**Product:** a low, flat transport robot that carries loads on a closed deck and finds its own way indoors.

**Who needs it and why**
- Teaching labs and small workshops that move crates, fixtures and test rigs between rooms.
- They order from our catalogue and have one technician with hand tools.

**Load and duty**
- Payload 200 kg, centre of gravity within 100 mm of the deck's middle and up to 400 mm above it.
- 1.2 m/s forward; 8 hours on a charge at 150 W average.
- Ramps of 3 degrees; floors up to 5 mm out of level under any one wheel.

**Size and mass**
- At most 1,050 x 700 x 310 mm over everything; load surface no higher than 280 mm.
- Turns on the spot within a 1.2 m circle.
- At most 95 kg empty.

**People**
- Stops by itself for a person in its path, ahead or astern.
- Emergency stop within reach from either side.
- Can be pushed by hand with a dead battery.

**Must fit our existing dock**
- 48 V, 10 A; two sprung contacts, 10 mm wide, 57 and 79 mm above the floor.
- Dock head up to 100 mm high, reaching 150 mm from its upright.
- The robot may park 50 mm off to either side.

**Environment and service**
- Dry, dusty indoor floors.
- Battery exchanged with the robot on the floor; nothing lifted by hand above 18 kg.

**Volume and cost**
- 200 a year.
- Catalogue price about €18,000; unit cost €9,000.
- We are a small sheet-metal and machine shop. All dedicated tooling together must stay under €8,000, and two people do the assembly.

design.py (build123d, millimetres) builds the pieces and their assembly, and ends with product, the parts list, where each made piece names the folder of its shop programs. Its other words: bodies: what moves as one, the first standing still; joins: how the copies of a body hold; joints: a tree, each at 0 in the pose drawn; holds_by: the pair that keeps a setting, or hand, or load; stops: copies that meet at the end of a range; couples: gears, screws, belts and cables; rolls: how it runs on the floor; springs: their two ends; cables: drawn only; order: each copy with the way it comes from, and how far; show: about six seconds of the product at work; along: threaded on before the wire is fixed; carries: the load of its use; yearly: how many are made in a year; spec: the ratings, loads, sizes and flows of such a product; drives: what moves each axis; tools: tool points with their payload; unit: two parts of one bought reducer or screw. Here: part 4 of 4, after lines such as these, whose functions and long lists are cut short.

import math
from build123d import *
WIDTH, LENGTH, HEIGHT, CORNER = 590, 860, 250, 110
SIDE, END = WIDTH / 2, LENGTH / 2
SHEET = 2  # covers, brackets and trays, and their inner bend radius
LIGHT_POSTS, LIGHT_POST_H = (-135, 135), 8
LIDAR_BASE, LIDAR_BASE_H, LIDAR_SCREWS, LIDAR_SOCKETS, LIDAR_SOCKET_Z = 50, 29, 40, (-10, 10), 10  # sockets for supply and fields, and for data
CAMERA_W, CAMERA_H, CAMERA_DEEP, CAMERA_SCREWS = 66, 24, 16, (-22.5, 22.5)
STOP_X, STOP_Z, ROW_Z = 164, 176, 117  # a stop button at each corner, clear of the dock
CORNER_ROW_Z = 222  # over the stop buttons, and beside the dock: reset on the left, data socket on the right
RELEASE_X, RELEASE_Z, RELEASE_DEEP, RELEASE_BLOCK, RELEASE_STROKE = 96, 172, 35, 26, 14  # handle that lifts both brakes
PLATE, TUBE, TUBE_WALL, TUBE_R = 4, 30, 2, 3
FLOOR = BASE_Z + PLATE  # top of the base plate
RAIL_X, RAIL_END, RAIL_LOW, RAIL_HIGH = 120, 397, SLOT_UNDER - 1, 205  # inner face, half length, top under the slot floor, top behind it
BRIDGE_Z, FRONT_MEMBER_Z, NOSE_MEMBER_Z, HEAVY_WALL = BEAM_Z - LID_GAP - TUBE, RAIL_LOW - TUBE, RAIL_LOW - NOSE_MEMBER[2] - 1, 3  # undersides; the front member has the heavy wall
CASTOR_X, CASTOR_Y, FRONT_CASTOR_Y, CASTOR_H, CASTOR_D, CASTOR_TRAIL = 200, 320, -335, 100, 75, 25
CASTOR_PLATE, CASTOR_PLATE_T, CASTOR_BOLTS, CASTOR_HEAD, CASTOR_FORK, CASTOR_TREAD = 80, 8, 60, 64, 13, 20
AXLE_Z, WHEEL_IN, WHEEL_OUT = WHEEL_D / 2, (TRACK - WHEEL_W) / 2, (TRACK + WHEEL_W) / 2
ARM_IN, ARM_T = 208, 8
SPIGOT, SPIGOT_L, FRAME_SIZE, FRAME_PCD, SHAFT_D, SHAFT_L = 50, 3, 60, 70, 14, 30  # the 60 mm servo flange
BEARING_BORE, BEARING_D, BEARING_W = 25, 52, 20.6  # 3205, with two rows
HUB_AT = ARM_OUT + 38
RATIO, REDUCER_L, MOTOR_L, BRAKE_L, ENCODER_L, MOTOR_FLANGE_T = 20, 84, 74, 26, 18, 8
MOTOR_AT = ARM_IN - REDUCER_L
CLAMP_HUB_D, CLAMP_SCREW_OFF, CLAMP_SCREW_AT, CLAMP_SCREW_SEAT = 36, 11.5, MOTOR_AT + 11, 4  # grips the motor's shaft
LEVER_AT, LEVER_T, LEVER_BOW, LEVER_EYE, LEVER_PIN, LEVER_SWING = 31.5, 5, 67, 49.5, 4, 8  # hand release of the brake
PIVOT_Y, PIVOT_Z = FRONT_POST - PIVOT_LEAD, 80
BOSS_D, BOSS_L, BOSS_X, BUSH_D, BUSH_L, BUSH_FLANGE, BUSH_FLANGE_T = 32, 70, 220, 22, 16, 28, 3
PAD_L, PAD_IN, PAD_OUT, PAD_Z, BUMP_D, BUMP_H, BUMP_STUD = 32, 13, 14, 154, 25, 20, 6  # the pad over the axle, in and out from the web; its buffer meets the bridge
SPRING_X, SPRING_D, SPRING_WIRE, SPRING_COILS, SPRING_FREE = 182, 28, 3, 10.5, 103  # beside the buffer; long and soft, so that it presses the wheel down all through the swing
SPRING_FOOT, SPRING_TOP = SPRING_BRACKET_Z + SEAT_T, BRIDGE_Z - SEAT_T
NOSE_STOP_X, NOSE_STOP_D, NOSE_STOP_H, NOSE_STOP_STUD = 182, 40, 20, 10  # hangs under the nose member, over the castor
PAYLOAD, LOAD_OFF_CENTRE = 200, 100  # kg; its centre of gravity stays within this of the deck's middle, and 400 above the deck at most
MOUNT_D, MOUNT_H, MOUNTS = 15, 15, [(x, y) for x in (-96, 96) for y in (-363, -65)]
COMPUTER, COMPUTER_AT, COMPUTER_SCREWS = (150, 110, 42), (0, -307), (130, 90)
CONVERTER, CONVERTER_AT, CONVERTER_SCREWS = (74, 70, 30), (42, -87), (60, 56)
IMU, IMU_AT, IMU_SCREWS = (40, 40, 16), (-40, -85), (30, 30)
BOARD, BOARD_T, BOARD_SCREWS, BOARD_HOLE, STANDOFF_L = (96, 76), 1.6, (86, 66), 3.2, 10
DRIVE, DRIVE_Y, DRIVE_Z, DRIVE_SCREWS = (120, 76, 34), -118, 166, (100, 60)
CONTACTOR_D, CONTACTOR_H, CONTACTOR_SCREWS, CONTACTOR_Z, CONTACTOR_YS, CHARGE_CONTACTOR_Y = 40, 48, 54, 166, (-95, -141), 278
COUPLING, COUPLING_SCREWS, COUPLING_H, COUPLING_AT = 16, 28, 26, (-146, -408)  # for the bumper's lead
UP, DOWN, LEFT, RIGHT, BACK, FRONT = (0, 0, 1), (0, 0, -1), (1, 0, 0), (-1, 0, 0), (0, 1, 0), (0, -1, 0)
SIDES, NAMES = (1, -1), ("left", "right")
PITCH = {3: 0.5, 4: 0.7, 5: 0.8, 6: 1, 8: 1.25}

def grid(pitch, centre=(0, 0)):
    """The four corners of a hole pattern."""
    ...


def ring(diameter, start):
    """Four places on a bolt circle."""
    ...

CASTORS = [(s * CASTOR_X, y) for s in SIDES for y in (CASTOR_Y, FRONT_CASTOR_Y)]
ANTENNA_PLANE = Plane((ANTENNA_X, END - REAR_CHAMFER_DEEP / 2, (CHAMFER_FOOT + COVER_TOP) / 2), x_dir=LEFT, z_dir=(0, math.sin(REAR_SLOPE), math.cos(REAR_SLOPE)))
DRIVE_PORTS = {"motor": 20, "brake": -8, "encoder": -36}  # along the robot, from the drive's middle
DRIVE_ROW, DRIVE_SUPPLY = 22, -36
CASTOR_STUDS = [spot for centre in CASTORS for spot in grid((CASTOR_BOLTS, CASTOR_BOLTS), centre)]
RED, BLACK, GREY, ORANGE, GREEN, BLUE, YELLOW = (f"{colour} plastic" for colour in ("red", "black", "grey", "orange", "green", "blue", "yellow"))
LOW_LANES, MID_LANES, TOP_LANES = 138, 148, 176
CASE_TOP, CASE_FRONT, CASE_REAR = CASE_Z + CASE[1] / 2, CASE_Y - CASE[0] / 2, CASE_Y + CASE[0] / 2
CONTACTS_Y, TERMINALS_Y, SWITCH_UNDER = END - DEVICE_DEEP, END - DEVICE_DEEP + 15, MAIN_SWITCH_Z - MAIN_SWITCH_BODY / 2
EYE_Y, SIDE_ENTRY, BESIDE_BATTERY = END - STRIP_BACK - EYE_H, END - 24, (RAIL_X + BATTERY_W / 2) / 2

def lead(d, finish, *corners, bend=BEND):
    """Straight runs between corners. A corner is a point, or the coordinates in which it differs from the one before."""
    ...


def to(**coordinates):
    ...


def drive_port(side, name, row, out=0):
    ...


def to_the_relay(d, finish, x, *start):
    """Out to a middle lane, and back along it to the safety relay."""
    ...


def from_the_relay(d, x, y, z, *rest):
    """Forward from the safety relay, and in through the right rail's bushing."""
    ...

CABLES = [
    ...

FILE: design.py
    to_the_relay(3, YELLOW, -156, (COUPLING_AT[0] + COUPLING / 2, COUPLING_AT[1], FLOOR + 10), to(x=-80), to(y=-135), to(x=3 - RAIL_X), to(z=72)),
    lead(3, YELLOW, (140, CHARGE_CONTACTOR_Y + CONTACTOR_D / 2, CONTACTOR_Z), to(y=320), to(y=356, z=MID_LANES + 8), to(x=-132), to(y=CASE_REAR - 10), to(z=CASE_TOP)),
    # Both stop buttons and the release handle's contacts in series; reset button; enable and brake supply of each drive; coils and mirror contacts of contactors 1 and 2
    lead(4, YELLOW, (6 - STOP_X, CASE_REAR - 10, CASE_TOP), to(z=STOP_Z - 10), to(y=CONTACTS_Y)),
    lead(4, YELLOW, (10 - STOP_X, SIDE_ENTRY, STOP_Z - 9), to(x=-100), to(x=-60, y=385), to(x=35), to(x=62, y=SIDE_ENTRY), to(x=RELEASE_X - RELEASE_BLOCK / 2)),
    lead(4, YELLOW, (RELEASE_X + RELEASE_BLOCK / 2, SIDE_ENTRY, RELEASE_Z), to(x=STOP_X - 10)),
    lead(3, YELLOW, (-148, CASE_REAR - 10, CASE_TOP), to(z=MID_LANES + 2), to(y=378), to(x=STOP_X), to(y=CONTACTS_Y - 15, z=CORNER_ROW_Z), to(y=CONTACTS_Y)),
    *[from_the_relay(4, lane, s * 4, -3, to(x=turn), to(y=-25), to(y=-65, z=DRIVE_Z + DRIVE_ROW), to(y=DRIVE_Y + DRIVE_PORTS["motor"]), drive_port(s, "motor", 1)) for s, lane, turn in ((1, -141, 25), (-1, -149, -60))],
    from_the_relay(4, -157, 0, 5, to(x=140), to(y=CONTACTOR_YS[0] + CONTACTOR_D / 2)),
    lead(4, YELLOW, (140, CONTACTOR_YS[0] - CONTACTOR_D / 2, CONTACTOR_Z), to(y=CONTACTOR_YS[1] + CONTACTOR_D / 2)),
]


def copies(name, first=1, last=None):
    return [f"{name}-{k}" for k in range(first, (last or first) + 1)]


def share(name, part, each):
    """The copies of a name that belong to the first (1), second (2) ... of several like groups."""
    return copies(name, (part - 1) * each + 1, part * each)


def made(folder, material, finish):
    return {"folder": folder, "material": material, "finish": finish}


def bought(name, material, finish, grams, *threads, **more):
    return {"bought": name, "material": material, "finish": finish, "grams": grams, **({"threads": list(threads)} if threads else {}), **more}


def thread(d, start, end, male=False, pitch=None):
    return {"male": male, "d": d, "pitch": pitch or PITCH[d], "from": list(start), "to": list(end)}


def tapped(d, points, low, high):
    return [thread(d, (x, y, low), (x, y, high)) for x, y in points]


def weld_stud(d, length, grams):
    return bought(f"weld stud M{d} x {length}, ISO 13918 PT, AlMg3", ALUMINIUM, "aluminium", grams, thread(d, (0, 0, 1.5), (0, 0, length), True))


def flange_nut(d, high, grams):
    return bought(f"serrated flange nut M{d}, class 8, zinc plated, DIN 6923", "steel, class 8", "zinc steel", grams, thread(d, (0, 0, 0), (0, 0, high)))


def device(name, front, back, finish, grams):
    """The two parts of a panel device, which screw together through its hole."""
    return {front: bought(name, "pa6", finish, grams[0], thread(22, (0, 0, 0.5), (0, 0, 13), True, 1.5)),
            back: bought(name, "pa6", "grey plastic", grams[1], thread(22, (0, 0, SHEET), (0, 0, SHEET + 12), pitch=1.5))}


def put(names, way=UP, travel=40):
    return {"put": [names] if isinstance(names, str) else names, "from": list(way), "travel": travel}


def swing_to(y, z, level):
    """The angle through which a rocker turns until its point (y, z) reaches that height."""
    way = math.copysign(1, y - PIVOT_Y)
    return way * math.degrees(math.asin((level - PIVOT_Z) / math.hypot(y - PIVOT_Y, z - PIVOT_Z)) - math.atan2(z - PIVOT_Z, abs(y - PIVOT_Y)))


# The rim of a buffer meets the bridge or the castor's pad; the foot or crest of a 3 degree ramp stays within this swing
BUMP = round(swing_to(TUBE / 2 - TUBE_R, PAD_Z + BUMP_H, BRIDGE_Z), 2)
DROOP = round(swing_to(FRONT_CASTOR_Y - NOSE_STOP_D / 2, CASTOR_H + PLATE, NOSE_MEMBER_Z - NOSE_STOP_H), 2)
STEEL, ALUMINIUM, AL_6061 = "mild steel S235", "aluminium 5052-H32", "aluminium 6061-T6"
FRAME_PAINT, COVER_PAINT, BLACK_PAINT = "#2b2c2e paint", "#cfd0d3 paint", "#121213 paint"
MOTOR = "brushless servo motor 60 mm, 48 V 400 W, 1.27 N m, 3000 rpm, with 24 V spring brake 0.9 N m, hand release lever and two-channel 2500-line safety encoder with two sockets"
REDUCER = "planetary gearbox 60 mm, two stages, 20:1, 40 N m, greased for life, lip seal"
BEARING = "double-row angular contact ball bearing 3205-2RS, 25 x 52 x 20.6, 21.6 kN, static 14.3 kN"
CASTOR = "twin-wheel swivel castor 75 x 2 x 20 polyurethane, plate 80 x 80 with holes 9 at 60 x 60, sealed ball race, 150 kg"
LIDAR = "safety-related 2D lidar scanner 270 degrees, 8 switchable protective fields to 2 m, two monitored 24 V outputs, scan data to 20 m by Ethernet, 24 V 4 W"
RELEASE = "twist-lock pull handle for a Bowden cable, 22 mm hole, 14 stroke, with 2 NC contacts"
ANTENNA = "Wi-Fi rod antenna 2.4 and 5 GHz with knee, on an SMA bulkhead jack"
CASTOR_NAMES = ("rear left", "front left", "rear right", "front right")
# Screws go in with medium-strength thread locker, but for those in plastics and those under a nut
FASTENERS = {
    "ISO7380 M3x6": ("Speaker screw", "Inertial unit screw", "Board screw", "Camera screw", "Lidar screw", "Light screw", "Coupling screw"),
    "ISO7380 M4x6": ("Tray screw", "Saddle screw", "Cover screw", "Diode screw"),
    "ISO7380 M4x8": ("Terminal screw", "Case screw", "Mount screw", "Unit screw", "Roof screw", "Resistor screw"),
    "ISO7380 M4x10": ("Drive screw", "Strip screw", "Hook screw"), "ISO7380 M4x40": ("Fan screw",),
    "ISO7380 M6x10": ("Battery tray screw",), "ISO7380 M6x16": ("Battery clamp screw",), "ISO7380 M8x16": ("Wheel screw",),
    "ISO4762 M4x12": ("Reducer clamp screw", "Shelf screw"), "ISO4762 M4x50": ("Insulator screw",), "ISO4762 M5x16": ("Motor screw",), "ISO4762 M5x25": ("Reducer screw",),
    "ISO4762 M6x16": ("Housing screw",), "ISO4762 M8x16": ("Pivot block screw",), "ISO7089 M6": ("Battery clamp washer",), "DIN137 M4": ("Terminal washer",),
    "ISO4026 M5x10": ("Pin set screw",), "ISO4026 M8x12": ("Post screw",),
    "CLINCH M4": ("Clinch nut",), "CLINCH M6": ("Battery nut",), "STUD M4x15": ("Contactor stud",), f"STANDOFF M3x{STANDOFF_L}": ("Standoff",),
}


def parts(n, *names):
    """Side n's copies of these pieces; (name, count) where a side has several."""
    return [copy for name in names for copy in (share(name, n, 1) if isinstance(name, str) else share(name[0], n, name[1]))]


def neck_ribs(n):
    """The ribs behind side n's castor pad: the left one, then the right one."""
    return share("Arm rib", n + 2, 2)


def module_steps(n, side):
    """A drive module is built on the bench, slides in from the side a little low, and is drawn up by its screws. Until then a fitting screw keeps its spring short."""
    out, inward = (side, 0, 0), (-side, 0, 0)
    bushes, blocks, clips = (share(name, n, 2) for name in ("Pivot bush", "Pivot block", "Pin circlip"))
    return [
        {"group": f"pad {n}", "steps": [put(f"Castor pad-{n}"), put(share("Castor stud", 2 * n, 4), UP, 25)]},
        {"group": f"arm {n}", "steps": [put(f"Swing arm-{n}"), put(f"Pivot boss-{n}", out, 60), put(share("Arm rib", n, 2), out), put(f"@pad {n}", DOWN, 15),
                                        *[put(rib, way) for rib, way in zip(neck_ribs(n), (LEFT, RIGHT))], put(f"Spring bracket-{n}", inward), put(f"Bump pad-{n}")]},
        {"group": f"reducer {n}", "steps": [put(parts(n, "Reducer case", "Reducer input", "Reducer output")), put(f"Reducer key-{n}", UP, 10), put(f"Oldham hub-{n}", out, 30)]},
        {"group": f"wheel {n}", "steps": [put(f"Wheel hub-{n}"), {"put": [f"Tyre-{n}"], "in_place": "poured"}]},  # injected round the hub
        {"group": f"module {n}", "steps": [
            put(f"@arm {n}"), put(bushes[0], out, 20), put(bushes[1], inward, 20), put(f"Hub housing-{n}", out, 20), put(share("Housing screw", n, 4), out, 20),
            put(parts(n, "Bearing outer ring", "Bearing inner ring"), out), put(f"Bearing circlip-{n}", out, 15),
            put(f"Axle-{n}", inward, 80), put(f"Wheel key-{n}", UP, 8), put(f"Oldham disc-{n}", inward), put(f"@reducer {n}", inward), put(share("Reducer screw", n, 4), out, 45),
            put(f"@wheel {n}", out, 60), put(f"End washer-{n}", out, 10), put(f"Wheel screw-{n}", out, 20),
            put(parts(n, "Motor stator", "Motor rotor", "Motor brake", "Brake lever", "Motor encoder"), inward), put(share("Motor screw", n, 4), inward, 120), put(f"Reducer clamp screw-{n}", (0, -side, 0)),
            put(f"Pivot pin-{n}", out, 120), put(blocks[0], out, 25), put(blocks[1], inward, 25), put(clips[0], out, 8), put(clips[1], inward, 8),
            put(share("Pin set screw", n, 2), DOWN, 15), *[put(name, UP, 15) for name in parts(n, "Bump stop", "Spring seat", "Wheel spring", "Spring cap")]]},
        {"put": [f"@module {n}"], "path": [[0, 0, -8], [side * 320, 0, 0]]}, put(share("Pivot block screw", n, 2), UP, 150)]


def cover_hooks(n):
    """The hooks of side n's side cover, and those of its corner cover."""
    return copies("Cover hook", 3 * n - 2, 3 * n - 1), [f"Cover hook-{3 * n}", f"Cover hook-{2 * n + 5}"]


def corner_feet(n):
    return copies("Cover bracket", 3 * n + 6, 3 * n + 8)


def cover_steps(n, side):
    """One side's covers slide on level, and hang by their hooks while they are screwed down."""
    inward, name, (side_hooks, hooks), feet = (-side, 0, 0), NAMES[n - 1].capitalize(), cover_hooks(n), corner_feet(n)
    front, back = ("Push button-2", "Button contacts-2") if side > 0 else ("Data socket-1", "Data socket terminals-1")
    return [
        {"group": f"side {n}", "steps": [put(f"{name} side cover-1"), put(side_hooks, inward, 60), put(share("Light post", n, 2), inward), put(f"Light lens-{n}", inward),
                                         put(f"Light board-{n}", inward), put(share("Light screw", n, 2), inward)]},
        {"group": f"corner {n}", "steps": [put(f"{name} corner cover-1"), put([hooks[0], *feet[:2]], inward), put([hooks[1], feet[2]], FRONT),
                                           put([f"Stop button-{n}", front], BACK), put([f"Stop contacts-{n}", back], FRONT)]},
        put(f"@side {n}", (side, 0, 0), 120), put([hook.replace("Cover hook", "Hook screw") for hook in side_hooks], UP, 15), put(copies("Cover screw", 3 * n + 2, 3 * n + 4), DOWN, 15),
        put(f"@corner {n}", (side, 1, 0), 170), put([hook.replace("Cover hook", "Hook screw") for hook in hooks], UP, 15), put(copies("Cover screw", 3 * n + 8, 3 * n + 10), DOWN, 15)]


def joined(kind, owner, *others):
    return [[other, owner, kind] for other in others]


def module_joins(n):
    return [*joined("weld", f"Swing arm-{n}", *parts(n, "Pivot boss", ("Arm rib", 2), "Castor pad", "Bump pad", "Spring bracket"), *neck_ribs(n)),
            *joined("weld", f"Castor pad-{n}", *neck_ribs(n)), *joined("press", f"Pivot boss-{n}", *share("Pivot bush", n, 2)),
            [f"Bearing inner ring-{n}", f"Axle-{n}", "press"], [f"Tyre-{n}", f"Wheel hub-{n}", "overmould"],
            [f"Reducer input-{n}", f"Motor rotor-{n}", "clamp"], [f"Bearing circlip-{n}", f"Hub housing-{n}", "snap"], *[[clip, f"Pivot pin-{n}", "snap"] for clip in share("Pin circlip", n, 2)]]


product = {
    "name": "Flat autonomous transport robot, 200 kg",
    "yearly": 200,
    "pieces": {
        "Deck": made("deck", AL_6061, "#fbfbfd paint"),
        "Deck edging": made("deck_edging", "ABS", "#58585b plastic"),
        **{name: made(name.lower().replace(" ", "_"), ALUMINIUM, COVER_PAINT) for name in (
            "Nose cover", "Nose band", "Left side cover", "Right side cover", "Left corner cover", "Right corner cover", "Rear panel", "Cover bracket", "Stud bracket", "Cover hook")},
        **{name: made(name.lower().replace(" ", "_"), ALUMINIUM, BLACK_PAINT) for name in ("Slot floor", "Slot roof", "Lidar shelf")},
        **{name: made(name.lower().replace(" ", "_"), ALUMINIUM, "aluminium") for name in ("Lidar bracket", "Camera bracket", "Electronics tray")},
        **{name: made(name.lower().replace(" ", "_"), STEEL, FRAME_PAINT) for name in (
            "Base plate", "Rail", "Castor tower", "Nose member", "Front member", "Tail member", "Bridge", "Front post", "Rear post", "Post cap", "Cover rail", "Rear ledge",
            "Deck beam", "Cross member", "Lid pad")},
        **{name: made(name.lower().replace(" ", "_"), STEEL, "zinc steel") for name in (
            "Swing arm", "Pivot boss", "Arm rib", "Castor pad", "Bump pad", "Spring bracket", "Spring seat", "Spring cap", "End washer", "Battery tray", "Battery clamp")},
        "Bumper": made("bumper", "rubber EPDM", "black rubber"),
        "Light lens": made("light_lens", "acrylic", "#22f5ee plastic"),
        "Camera bezel": made("camera_bezel", "PA12", "black plastic"),
        "Tyre": made("tyre", "TPU", "black rubber"),
        "Wheel hub": made("wheel_hub", AL_6061, BLACK_PAINT),
        "Hub housing": made("hub_housing", "steel C45", "zinc steel"),
        "Axle": made("axle", "steel C45", "blackened steel"),
        "Oldham hub": made("oldham_hub", "steel C45", "blackened steel"),
        "Oldham disc": made("oldham_disc", "phosphor bronze", "bronze, brass-coloured"),
        "Wheel spring": made("wheel_spring", "spring steel", "blackened spring steel"),
        "Pivot pin": made("pivot_pin", "steel C45", "blackened steel"),
        "Lid pin": made("lid_pin", "steel C45", "blackened steel"),
        "Pivot block": made("pivot_block", AL_6061, "aluminium"),
        "Charge plinth": made("charge_plinth", "PA12", "black plastic"),
        "Charge insulator": made("charge_insulator", "acetal (POM)", "black plastic"),
        "Charge strip": made("charge_strip", "copper", "nickel"),
        "Power board": made("power_board", "FR4", "green plastic"),
        "Control board": made("control_board", "FR4", "green plastic"),
        "Light board": made("light_board", "FR4", "white plastic"),

        "Motor stator": bought(MOTOR, "aluminium", "black paint", 900),
        "Motor rotor": bought(MOTOR, "steel", "bright steel", 350),
        "Motor brake": bought(MOTOR, "steel", "dark grey paint", 380),
        "Brake lever": bought(MOTOR, "steel", "zinc steel", 25),
        "Motor encoder": bought(MOTOR, "pa6", "black plastic", 70),
        "Reducer case": bought(REDUCER, "steel", "bright steel", 700, *tapped(5, ring(FRAME_PCD, 45), MOTOR_AT, MOTOR_AT + 12), *tapped(5, ring(FRAME_PCD, 45), ARM_IN, ARM_IN - 12)),
        "Reducer input": bought(REDUCER, "steel", "bright steel", 100, thread(4, (CLAMP_SCREW_OFF, -0.75, CLAMP_SCREW_AT), (CLAMP_SCREW_OFF, -12, CLAMP_SCREW_AT))),
        "Reducer output": bought(REDUCER, "steel", "bright steel", 300),
        "Bearing outer ring": bought(BEARING, "bearing steel 100Cr6", "bright steel", 130),
        "Bearing inner ring": bought(BEARING, "bearing steel 100Cr6", "bright steel", 50),
        "Castor plate": bought(CASTOR, "steel", "zinc steel", 400),
        "Castor fork": bought(CASTOR, "steel", "zinc steel", 380),
        "Castor wheels": bought(CASTOR, "polyurethane on aluminium", "black rubber", 270),
        "Battery": bought("lithium iron phosphate battery pack 48 V 30 Ah, 60 A peak, with BMS protection, thermistors and CAN", "steel case", "#27508c paint", 14000),
        "Servo drive": bought("servo drive 48 V, 12 A, 30 A peak, CANopen, safe torque off with safe stop, brake output, braking chopper", "aluminium", "#44484f paint", 400, *tapped(4, grid(DRIVE_SCREWS), 0, 8)),
        "Contactor": bought("DC contactor 48 V 50 A, coil 24 V 3 W with diode, mirror contact, terminal boots", "pa6", "black plastic", 190),
        "Fuse block": bought("fuse block 80 V with negative bus: main fuse 30 A, charge fuses 15 A, converter fuse 5 A", "pa6", "black plastic", 280),
        "Safety relay": bought("configurable two-channel safety relay 24 V 5 W with safe speed and direction from two encoders: inputs for stop loop, two scanners, safety edge, watchdog, docked and "
                               "contactor feedback; field-select and delayed outputs; automatic restart or manual reset for each input", "pa6", "yellow plastic", 290),
        "Power resistor": bought("aluminium-clad wirewound resistor 6.8 ohm 100 W, with leads", "aluminium", "aluminium", 115),
        "Charge diode": bought("dual Schottky diode 100 V 2 x 60 A, SOT-227, insulated base", "epoxy", "black plastic", 30),
        "Cable coupling": bought("keyed M12 socket in a screw-down block, with leads", "pa6", "black plastic", 18),
        "Computer": bought("fanless industrial computer 24 V 25 W with Wi-Fi, Ethernet, USB and audio amplifier", "aluminium", "#6b7078 paint", 850, *tapped(4, grid(COMPUTER_SCREWS), 0, 8)),
        "Converter": bought("DC-DC converter 48 V to 24 V 5 A", "aluminium", "aluminium", 270, *tapped(4, grid(CONVERTER_SCREWS), 0, 8)),
        "Inertial unit": bought("inertial measuring unit, 6 axes, serial, 5 V 0.3 W", "aluminium", "orange paint", 45, *tapped(3, grid(IMU_SCREWS), 0, 6)),
        "Speaker": bought("full-range loudspeaker 40 x 40, 8 ohm, 3 W", "zinc steel", "zinc steel", 45),
        "Fan": bought("axial fan 60 x 60 x 25, 24 V 2 W, 38 m3/h", "pbt, glass-filled", "black plastic", 64),
        "Fan guard": bought("finger guard 60 x 60, holes at 50", "steel", "zinc steel", 12),
        "Fan filter": bought("fan filter 60 x 60 with washable mat, holes at 50", "pa6", "black plastic", 12),
        "Lidar body": bought(LIDAR, "aluminium", "black paint", 100, *tapped(3, grid((LIDAR_SCREWS, LIDAR_SCREWS)), 0, 6)),
        "Lidar head": bought(LIDAR, "PC", "#0b84cf plastic", 50),
        "Camera": bought("stereo depth camera, USB 3, 5 V 2 W", "aluminium", "#0c0c0e plastic", 55, *tapped(3, [(x, 0) for x in CAMERA_SCREWS], CAMERA_DEEP, CAMERA_DEEP - 6)),
        "Ribbon switch": bought("self-adhesive ribbon safety switch 7 x 3, 720 long, 24 V, with 8k2 end resistor", "rubber", "black rubber", 30, flexible=True),
        "Antenna": bought(ANTENNA, "TPE", "black plastic", 6, thread(6.35, (0, 0, 0), (0, 0, 5), pitch=0.706)),
        "Antenna socket": bought(ANTENNA, "brass", "brass", 3, thread(6.35, (0, 0, -SHEET), (0, 0, 4.5), True, 0.706)),
        **device("mushroom emergency stop, 22 mm hole, twist release, with one double contact block 2 NC", "Stop button", "Stop contacts", "red plastic", (28, 32)),
        **device("push button 22 mm, momentary, flush, 1 NO, 24 V", "Push button", "Button contacts", "blue plastic", (14, 22)),
        **device("keyed panel socket 22 mm, 2 poles and pilot, 60 V 15 A", "Charge socket", "Charge socket terminals", "black plastic", (14, 16)),
        **device("keyed panel socket 22 mm, Ethernet", "Data socket", "Data socket terminals", "black plastic", (14, 12)),
        **device("rotary battery main switch 22 mm, 60 V 63 A", "Main switch", "Main switch body", "black plastic", (30, 120)),
        **device(RELEASE, "Release guide", "Release contacts", "black plastic", (14, 24)), "Release handle": bought(RELEASE, "pa6", "yellow plastic", 16),

        "Pivot bush": bought("flanged sintered bush 16 x 22 x 16, flange 28 x 3", "sintered bronze SINT-A50, oil-soaked", "bronze, brass-coloured", 23.6),
        "Pin circlip": bought("shaft circlip DIN 471 16 x 1, groove 15.2 x 1.1", "spring steel", "blackened spring steel", 0.8),
        "Bearing circlip": bought("bore circlip DIN 472 52 x 2, groove 55 x 2.15", "spring steel", "blackened spring steel", 8.8),
        "Wheel key": bought("parallel key DIN6885 A 6 x 6 x 20, steel C45", "steel C45", "bright steel", 5.3),
        "Reducer key": bought("parallel key DIN6885 A 5 x 5 x 16, steel C45", "steel C45", "bright steel", 2.9),
        "Bump stop": bought("rubber stop buffer 25 x 20 with one stud M6 x 6", "rubber", "black rubber", 19, thread(6, (0, 0, 0), (0, 0, -BUMP_STUD), True)),
        "Nose stop": bought("rubber stop buffer 40 x 20 with one stud M8 x 10, 70 Shore A, 700 N/mm", "rubber", "black rubber", 55, thread(8, (0, 0, 0), (0, 0, -NOSE_STOP_STUD), True)),
        "Hook shim": bought("self-adhesive laminated peel shim 4.5 x 14 x 4 in layers of 0.2, peeled to suit", "PET", "white plastic", 0.4),
        "Rubber mount": bought("rubber buffer mount 15 x 15 M4, two tapped holes", "rubber", "black rubber", 7, thread(4, (0, 0, 0), (0, 0, 5)), thread(4, (0, 0, MOUNT_H), (0, 0, MOUNT_H - 5))),
        "Snap bushing": bought("nylon snap bushing, cable grommet for a 25 mm hole, 4 mm panel", "pa6", "black plastic", 1.5, flexible=True),
        "Floor stud": weld_stud(4, 10, 0.3), "Deck stud": weld_stud(4, 10, 0.3), "Camera stud": weld_stud(4, 12, 0.4), "Beam stud": weld_stud(6, 10, 0.8),
        "Castor stud": bought("self-clinching high-strength stud M8 x 20, head 12.5, for a hole of 8", "steel, class 9.8", "bright steel", 9, thread(8, (0, 0, 3.7), (0, 0, 20), True)),
        "Ring terminal": bought("ring terminal 4 mm2, M4, bent 90 degrees", "copper, tinned", "tin", 1.5),
        "Battery pad": bought("self-adhesive cellular EPDM foam pad 100 x 20 x 30", "foam", "black rubber", 9),
        **{f"{name} edging": bought("grommet edging for 4 mm plate, soft PVC, cut to length", "soft PVC", "black plastic", grams, flexible=True)
           for name, grams in (("Nose", 1), ("Tray", 3), ("Converter", 2), ("Battery", 5), ("Rear", 4))},
        "Cable saddle": bought("nylon cable saddle 54 x 40 x 10 with screw hole 4.5", "pa6", "white plastic", 4),
        "Light post": bought("weld stud with female thread M3 x 8, ISO 13918 IT, AlMg3", ALUMINIUM, "aluminium", 0.5, thread(3, (0, 0, LIGHT_POST_H), (0, 0, 1.5))),
        **{name: flange_nut(4, 4.6, 1.5) for name in ("Floor nut", "Camera nut", "Deck nut", "Fan nut", "Contactor nut", "Shelf nut")}, "Beam nut": flange_nut(6, 6, 3.8), "Castor nut": flange_nut(8, 8, 7.7),
        **{name: {"bought": size} for size, names in FASTENERS.items() for name in names},
    },
    "bodies": {
        "frame": ["Base plate-1"],
        **{f"{name} arm": [*parts(n, "Swing arm", "Pivot boss", ("Arm rib", 2), "Castor pad", "Bump pad", "Bump stop", "Wheel spring", ("Pivot bush", 2), "Hub housing", ("Housing screw", 4),
                                  "Spring bracket", "Spring seat", "Bearing outer ring", "Bearing circlip", "Reducer case", ("Reducer screw", 4), "Motor stator", "Motor brake", "Motor encoder", ("Motor screw", 4)),
                           *neck_ribs(n), *parts(2 * n, "Castor plate", ("Castor stud", 4), ("Castor nut", 4))] for n, name in enumerate(NAMES, 1)},
        **{f"{name} lever": [f"Brake lever-{n}"] for n, name in enumerate(NAMES, 1)},
        "handle": ["Release handle-1"],
        **{f"{name} wheel": parts(n, "Axle", "Bearing inner ring", "Wheel key", "Wheel hub", "Tyre", "End washer", "Wheel screw", "Reducer output", "Reducer key", "Oldham hub", "Oldham disc")
           for n, name in enumerate(NAMES, 1)},
        **{f"{name} rotor": parts(n, "Motor rotor", "Reducer input", "Reducer clamp screw") for n, name in enumerate(NAMES, 1)},
        **{f"{name} fork": [f"Castor fork-{n}"] for n, name in enumerate(CASTOR_NAMES, 1)},
        **{f"{name} castor": [f"Castor wheels-{n}"] for n, name in enumerate(CASTOR_NAMES, 1)},
    },
    "joins": [
        # MIG fillet welds in a jig; what sets the lid's place and the hooks' screws is machined afterwards
        *joined("weld", "Base plate-1", *copies("Rail", 1, 2), *copies("Castor tower", 1, 2)),
        *[join for n in (1, 2) for join in (
            *joined("weld", f"Rail-{n}", f"Castor tower-{n}", "Nose member-1", "Front member-1", "Bridge-1", "Tail member-1", f"Rear ledge-{n}"),
            [f"Front post-{n}", "Front member-1", "weld"], [f"Rear post-{n}", f"Castor tower-{n}", "weld"],
            [f"Post cap-{n}", f"Front post-{n}", "weld"], [f"Post cap-{n + 2}", f"Rear post-{n}", "weld"],
            *joined("weld", f"Cover rail-{n}", "Bridge-1", f"Post cap-{n}", f"Post cap-{n + 2}"),
            *joined("weld", f"Deck beam-{n}", *copies("Cross member", 1, 4), f"Lid pad-{n}", f"Lid pad-{n + 2}"), *module_joins(n))],
        *[[f"Lid pin-{k}", f"Lid pad-{k}", "press"] for k in range(1, 5)],
        # Spot-welded brackets and hooks, and capacitor-discharge studs, which leave the outside clean
        *joined("weld", "Nose cover-1", *copies("Cover bracket", 1, 4), *copies("Stud bracket", 1, 4), *copies("Camera stud", 1, 2)),
        *joined("weld", "Nose band-1", *copies("Cover bracket", 5, 8), *copies("Stud bracket", 5, 8)),
        *joined("weld", "Slot floor-1", *copies("Floor stud", 1, 6)),
        *joined("weld", "Deck-1", *copies("Beam stud", 1, 8), *copies("Deck stud", 1, 4)),
        *joined("weld", "Rear panel-1", "Cover hook-8", "Cover hook-10"),
        *[join for n, name in enumerate(NAMES, 1) for join in (
            *joined("weld", f"{name.capitalize()} side cover-1", *cover_hooks(n)[0], *share("Light post", n, 2)),
            *joined("weld", f"{name.capitalize()} corner cover-1", *cover_hooks(n)[1], *corner_feet(n)),
            [f"Light lens-{n}", f"{name.capitalize()} side cover-1", "glue"], [f"Snap bushing-{n}", f"Rail-{n}", "snap"])],
        # Acrylic transfer tape; the rubber bumper takes a primer and a flexible cyanoacrylate
        ["Deck edging-1", "Deck-1", "glue"], *joined("glue", "Nose cover-1", "Ribbon switch-1", "Bumper-1"), *[[f"Battery pad-{n}", f"Cross member-{n + 2}", "glue"] for n in (1, 2)],
        *[join for n in (1, 2) for join in (*joined("glue", f"Cover rail-{n}", *share("Hook shim", n, 3)), *joined("glue", f"Rear ledge-{n}", *share("Hook shim", n + 3, 2)))],
        *joined("press", "Base plate-1", *copies("Battery nut", 1, 4)), *joined("press", "Rail-1", *copies("Contactor stud", 1, 6)),
        *[join for n in (1, 2) for join in (*joined("press", f"Castor tower-{n}", *share("Castor stud", 2 * n - 1, 4)), *joined("press", f"Castor pad-{n}", *share("Castor stud", 2 * n, 4)))],
        *[[f"Clinch nut-{k}", f"Cover bracket-{k + 4}", "press"] for k in range(1, 5)],
        *joined("press", "Electronics tray-1", *copies("Standoff", 1, 8)),
    ],
    "joints": [
        *[joint for side, name in zip(SIDES, NAMES) for joint in (
            {"name": f"{name} swing", "type": "hinge", "on": "frame", "moves": f"{name} arm", "at": [side * BOSS_X, PIVOT_Y, PIVOT_Z], "axis": LEFT, "range": [DROOP, BUMP]},
            {"name": f"{name} brake", "type": "hinge", "on": f"{name} arm", "moves": f"{name} lever", "at": [side * LEVER_AT, 0, AXLE_Z], "axis": [0, -side, 0], "range": [0, LEVER_SWING]},
            {"name": f"{name} wheel", "type": "hinge", "on": f"{name} arm", "moves": f"{name} wheel", "at": [side * (HUB_AT - BEARING_W / 2), 0, AXLE_Z], "axis": LEFT},
            {"name": f"{name} rotor", "type": "hinge", "on": f"{name} arm", "moves": f"{name} rotor", "at": [side * (MOTOR_AT - MOTOR_L / 2), 0, AXLE_Z], "axis": LEFT})],
        *[joint for (x, y), name in zip(CASTORS, CASTOR_NAMES) for joint in (
            {"name": f"{name} swivel", "type": "hinge", "on": "frame" if y > 0 else f"{NAMES[x < 0]} arm", "moves": f"{name} fork", "at": [x, y, CASTOR_H - CASTOR_PLATE_T], "axis": UP},
            {"name": f"{name} castor", "type": "hinge", "on": f"{name} fork", "moves": f"{name} castor", "at": [x, y + CASTOR_TRAIL, CASTOR_D / 2], "axis": LEFT})],
        {"name": "release", "type": "slide", "on": "frame", "moves": "handle", "at": [RELEASE_X, END, RELEASE_Z], "axis": BACK, "range": [0, RELEASE_STROKE], "holds_by": ["Release handle-1", "Release guide-1"]},
    ],
    "stops": [stop for n, name in enumerate(NAMES, 1) for stop in (
        {"joint": f"{name} swing", "at": BUMP, "between": [f"Bump stop-{n}", "Bridge-1"]},
        {"joint": f"{name} swing", "at": DROOP, "between": [f"Castor pad-{n}", f"Nose stop-{n}"]})],
    "springs": [{"copy": f"Wheel spring-{n}", "from": [f"{name} arm", [side * SPRING_X, 0, SPRING_FOOT]], "to": ["frame", [side * SPRING_X, 0, SPRING_TOP]]} for n, side, name in zip((1, 2), SIDES, NAMES)],
    "couples": [couple for n, name in enumerate(NAMES, 1) for couple in (
        {"follows": f"{name} rotor", "drive": f"{name} wheel", "ratio": RATIO, "between": parts(n, "Reducer input", "Reducer output"), "unit": True},
        {"follows": f"{name} brake", "drive": "release", "ratio": LEVER_SWING / RELEASE_STROKE, "cable": True})],
    # 1.27 N m x 20 x 0.92 is 23 N m; the drives limit the peak to 30 N m, or 20 N m in braking, and the speed to 1.2 m/s forward and 0.3 m/s backward
    # The rockers add grip with the load; where an uneven floor takes the weight off a pivot, its spring alone keeps the wheel gripping
    # The rear castors stay down in the hardest stop, with the payload as far forward and as high as it may be. Beyond that, the frame sinks onto its nose stops
    "drives": [{"joint": f"{name} wheel", "by": parts(n, "Motor stator", "Motor rotor"), "rated": 23, "peak": 30, "speed": 834, "brake": True} for n, name in enumerate(NAMES, 1)],
    "rolls": {"along": FRONT, "wheels": [[f"{name} wheel", f"Tyre-{n}"] for n, name in enumerate(NAMES, 1)] + [[f"{name} castor", f"Castor wheels-{n}"] for n, name in enumerate(CASTOR_NAMES, 1)]},
    "tools": [{"on": "Deck-1", "at": [0, 0, HEIGHT], "payload_kg": PAYLOAD}],
    "carries": [{"on": ["Deck-1"], "newtons": 1960}],
    # Rails of supply:
    #   48 V, 26 A peak: battery > main fuse 30 A > main switch > fuse block > contactors 1 and 2 in series > both servo drives (4 mm2 each) > motors (14 A peak each)
    #     Contactor 2 closes 0.3 s after contactor 1; until then the left resistor, across it, fills the drives' capacitors with 8.6 A at most
    #     The right drive's chopper puts the right resistor on the drives' common bus above 59 V (510 W), where the battery takes no charge
    #   48 V, 10 A: charging strips > contactor 3 > diode > charge fuse; charge socket > diode > a fuse of its own. The diodes keep strips and socket dead
    #     The control board closes contactor 3 only while it measures the dock's voltage on the strips
    #   24 V, 5 A: fuse 5 A > converter > power board > computer (1 A), control board (0.5 A: fan, light boards, coil of contactor 3) and safety relay (1.4 A);
    #     from the relay's own terminals to both lidars, whose outputs so give its inputs 22 V or more; through its contacts to the coils of contactors 1 and 2, and the drives' enable and brakes
    #   5 V and 3.3 V, 0.2 A: control board > its chips and the inertial unit; the camera takes 5 V from the computer's USB
    # Signals: encoders > drives, and from their second sockets > safety relay; drives and battery > CAN > control board > serial line > computer;
    #   lidars, camera, antenna, speaker and data socket > computer; power button, the charge socket's pilot (no driving while plugged in), the strips' voltage and the relay's state > control board
    # The safety relay reads speed and direction of both wheels, and selects each lidar's protective field by them; nothing is ever muted. Beyond the body the fields reach:
    #   ahead 0.15 m to 0.1 m/s, 0.25 m to 0.3 m/s, 0.55 m to 0.7 m/s and 1.3 m to 1.2 m/s; astern 0.1 m to 0.05 m/s (docking) and 0.25 m to 0.3 m/s;
    #   for a turn on the spot, a circle of 1.2 m across. The computer slows down before anything enters a field, and to 0.7 m/s before each ramp on its map
    #   A blocked field stops and bars only the travel toward it, so the robot can back or drive away; 2 s after it clears, the robot goes on by itself
    #   The dock's head is under 100 high and reaches 150 from its upright, so the rear lidar looks over it, and sees a leg but no dock all the way in
    #   While the mirror contact of contactor 3 says "docked", the relay allows no travel; once the control board ends the charge, the robot leaves by itself
    # The relay latches on the ribbon switch, a stop button, the release handle, overspeed, or the end of the control board's 24 V watchdog pulses, which stop with the computer's messages.
    #   Then it takes the reset button, beside the dock on the left corner, and resets only if the mirror contacts of contactors 1 and 2 have closed
    # The main switch starts and isolates the robot; the power button shuts the computer down. The release handle lifts both brakes with no power at all
    "cables": CABLES,
    "order": [
        {"group": "left rail", "steps": [put("Rail-1"), put(copies("Contactor stud", 1, 6), RIGHT, 20)]},
        *[{"group": f"tower {n}", "steps": [put(f"Castor tower-{n}"), put(share("Castor stud", 2 * n - 1, 4), UP, 25)]} for n in (1, 2)],
        {"group": "lower frame", "steps": [
            put("Base plate-1"), put(["@tower 1", "@tower 2"], UP, 180), put(["@left rail", "Rail-2"], UP, 180), put("Tail member-1", BACK, 60),
            put(["Nose member-1", "Front member-1", "Bridge-1", *copies("Rear ledge", 1, 2)], UP, 120), put([*copies("Front post", 1, 2), *copies("Rear post", 1, 2)], UP, 180),
            put(copies("Post cap", 1, 4)), put("Cover rail-1", LEFT, 80), put("Cover rail-2", RIGHT, 80)]},
        put("@lower frame"), put(copies("Battery nut", 1, 4), DOWN, 10), put(copies("Nose stop", 1, 2), DOWN, 15), put(copies("Hook shim", 1, 10), UP, 15),
        put(["Tray edging-1", "Converter edging-1", "Battery edging-1", "Rear edging-1"], LEFT, 15), put(["Nose edging-1", "Tray edging-2", "Battery edging-2", "Rear edging-2"], RIGHT, 15),
        put("Power resistor-1", LEFT, 160), put("Power resistor-2", RIGHT, 160), put(["Speaker-1", "Charge diode-1", "Cable coupling-1"]),
        put([*copies("Resistor screw", 1, 4), *copies("Speaker screw", 1, 4), *copies("Diode screw", 1, 2), *copies("Coupling screw", 1, 2)], UP, 30),
        put(copies("Rubber mount", 1, 4)), put(copies("Mount screw", 1, 4), DOWN, 15),
        {"group": "electronics", "steps": [
            put("Electronics tray-1"), put(copies("Standoff", 1, 8), DOWN, 15), put(["Computer-1", "Converter-1", "Inertial unit-1", "Power board-1", "Control board-1"]),
            put([*copies("Unit screw", 1, 8), *copies("Inertial unit screw", 1, 4)], DOWN, 15), put(copies("Board screw", 1, 8), UP, 15)]},
        put("@electronics", FRONT, 400), put(copies("Tray screw", 1, 4), UP, 180),
        put(copies("Servo drive", 1, 2), UP, 100), put(share("Drive screw", 1, 4), LEFT, 15), put(share("Drive screw", 2, 4), RIGHT, 15),
        put(["Fuse block-1", "Snap bushing-1"], LEFT, 60), put(["Safety relay-1", "Snap bushing-2"], RIGHT, 60), put(copies("Cable saddle", 1, 5), UP, 120),
        put(parts(1, ("Case screw", 2), ("Saddle screw", 2)), LEFT, 60), put([*share("Case screw", 2, 2), *copies("Saddle screw", 3, 5)], RIGHT, 60),
        {"put": ["Battery tray-1"], "path": [[0, 0, 20], [0, -10, 0], [0, 0, 170]]}, put(copies("Battery tray screw", 1, 2), UP, 15),
        *[step for n, side in enumerate(SIDES, 1) for step in module_steps(n, side)],
        {"put": copies("Contactor", 1, 3), "path": [[15, 0, 0], [0, 0, 120]]}, put(copies("Contactor nut", 1, 6), LEFT, 60),
        *[put(parts(n, "Castor plate", "Castor fork", "Castor wheels"), DOWN, 80) for n in range(1, 5)],
        *[{"put": [f"Castor nut-{k}" for k, (x, _) in enumerate(CASTOR_STUDS, 1) if side * (x - math.copysign(CASTOR_X, x)) > 0], "path": [[0, 0, -8.5], [side * 12, 0, 0], [0, 0, -90]]} for side in SIDES],
        {"group": "lidar", "steps": [put("Lidar bracket-1"), put(parts(1, "Lidar body", "Lidar head")), put(share("Lidar screw", 1, 4), DOWN, 20)]},
        {"group": "slot floor", "steps": [put("Slot floor-1"), put(copies("Floor stud", 1, 6), DOWN, 15), put("@lidar", DOWN, 60), put(copies("Floor nut", 5, 6), DOWN, 15)]},
        {"group": "camera", "steps": [put("Camera bracket-1"), put("Camera-1", FRONT, 50), put(copies("Camera screw", 1, 2), BACK, 15)]},
        {"group": "nose", "steps": [
            put("Nose cover-1"), put(copies("Cover bracket", 1, 4), DOWN), put(copies("Stud bracket", 1, 4)), put(copies("Camera stud", 1, 2), BACK),
            put("@slot floor"), put(copies("Floor nut", 1, 4), DOWN, 15), put("Camera bezel-1", BACK), put("@camera", BACK, 50), put(copies("Camera nut", 1, 2), BACK, 15),
            put("Ribbon switch-1", FRONT, 130), put("Bumper-1", FRONT, 130)]},
        put("@nose", FRONT, 260), put(copies("Cover screw", 1, 4), DOWN, 15),
        *[step for n, side in enumerate(SIDES, 1) for step in cover_steps(n, side)],
        {"group": "rear lidar", "steps": [put("Lidar shelf-1"), put(parts(2, "Lidar body", "Lidar head"), DOWN), put(share("Lidar screw", 2, 4), UP, 20)]},
        {"group": "panel", "steps": [
            put("Rear panel-1"), put(["Cover hook-8", "Cover hook-10"], FRONT, 60),
            put("Fan-1", FRONT), put("Fan guard-1", FRONT), put("Fan filter-1", BACK), put(copies("Fan screw", 1, 4), BACK, 50), put(copies("Fan nut", 1, 4), FRONT, 15),
            put(["Push button-1", "Charge socket-1", "Main switch-1"], BACK, 20), put(["Release guide-1", "Release handle-1"], BACK, 30),
            put(["Button contacts-1", "Charge socket terminals-1", "Main switch body-1", "Release contacts-1"], FRONT, 30),
            put("@rear lidar", BACK), put(copies("Shelf screw", 1, 2), BACK, 20), put(copies("Shelf nut", 1, 2), FRONT, 15),
            put("Antenna socket-1", -ANTENNA_PLANE.z_dir, 15), put("Antenna-1", ANTENNA_PLANE.z_dir, 15)]},
        put("@panel", BACK, 120), put(["Hook screw-8", "Hook screw-10"], UP, 15), put(copies("Cover screw", 17, 18), DOWN, 15),
        {"group": "charging plate", "steps": [put("Charge insulator-1"), put(copies("Charge strip", 1, 2), BACK, 15), put(copies("Strip screw", 1, 4), FRONT, 15),
                                              *[put(copies(name, 1, 2), FRONT, 20) for name in ("Ring terminal", "Terminal washer", "Terminal screw")]]},
        put("Charge plinth-1", BACK), put("@charging plate", BACK), {"put": copies("Insulator screw", 1, 4), "path": [[0, -130, 0], [0, 0, 200]]},
        put("Battery-1", UP, 220), {"put": ["Battery clamp-1"], "path": [[0, 0, 10], [-25, 0, 0], [0, 0, 210]]},  # the clamp comes down beside the main switch
        put(copies("Battery clamp washer", 1, 2), UP, 15), put(copies("Battery clamp screw", 1, 2), UP, 20),
        {"group": "upper frame", "steps": [put(copies("Deck beam", 1, 2)), put(copies("Cross member", 1, 4)), put(copies("Lid pad", 1, 4), DOWN)]},
        {"group": "pinned frame", "steps": [put("@upper frame"), put(copies("Lid pin", 1, 4), DOWN, 20)]},
        {"group": "band", "steps": [put("Nose band-1"), put(copies("Stud bracket", 5, 8)), put(copies("Cover bracket", 5, 8), DOWN), put(copies("Clinch nut", 1, 4), UP, 10)]},
        {"group": "lid", "steps": [
            put("Deck-1"), put([*copies("Beam stud", 1, 8), *copies("Deck stud", 1, 4)], DOWN, 15), put("Deck edging-1"),
            put("@pinned frame", DOWN, 50), put(copies("Beam nut", 1, 8), DOWN, 40), put("@band", DOWN), put(copies("Deck nut", 1, 4), DOWN, 15),
            put("Slot roof-1", DOWN, 60), put(copies("Roof screw", 1, 4), DOWN, 15), put(copies("Battery pad", 1, 2), DOWN)]},
        # For service the four set screws are backed out from the sides of the standing robot, and the lid lifts off by the slot and the finger notches
        put("@lid", UP, 120), put(copies("Post screw", 1, 2), FRONT, 20), put(copies("Post screw", 3, 4), BACK, 60),
    ],
    "show": [
        {"light": True, "seconds": 0.5},
        {"move": {"roll": 700}, "seconds": 2},
        {"move": {"roll": 620, **{f"{name} swivel": 180 for name in CASTOR_NAMES}}, "seconds": 0.8},
        {"move": {"roll": 0}, "seconds": 2.4},
        {"move": {"release": RELEASE_STROKE}, "seconds": 0.5},
    ],
    "spec": {"grams": 75000, "volts": 48, "watts": 150, "run_hours": 8, "loads": [{"on": "Deck-1", "newtons": 1960, "way": DOWN, "at": [0, -LOAD_OFF_CENTRE, HEIGHT]}]},
}
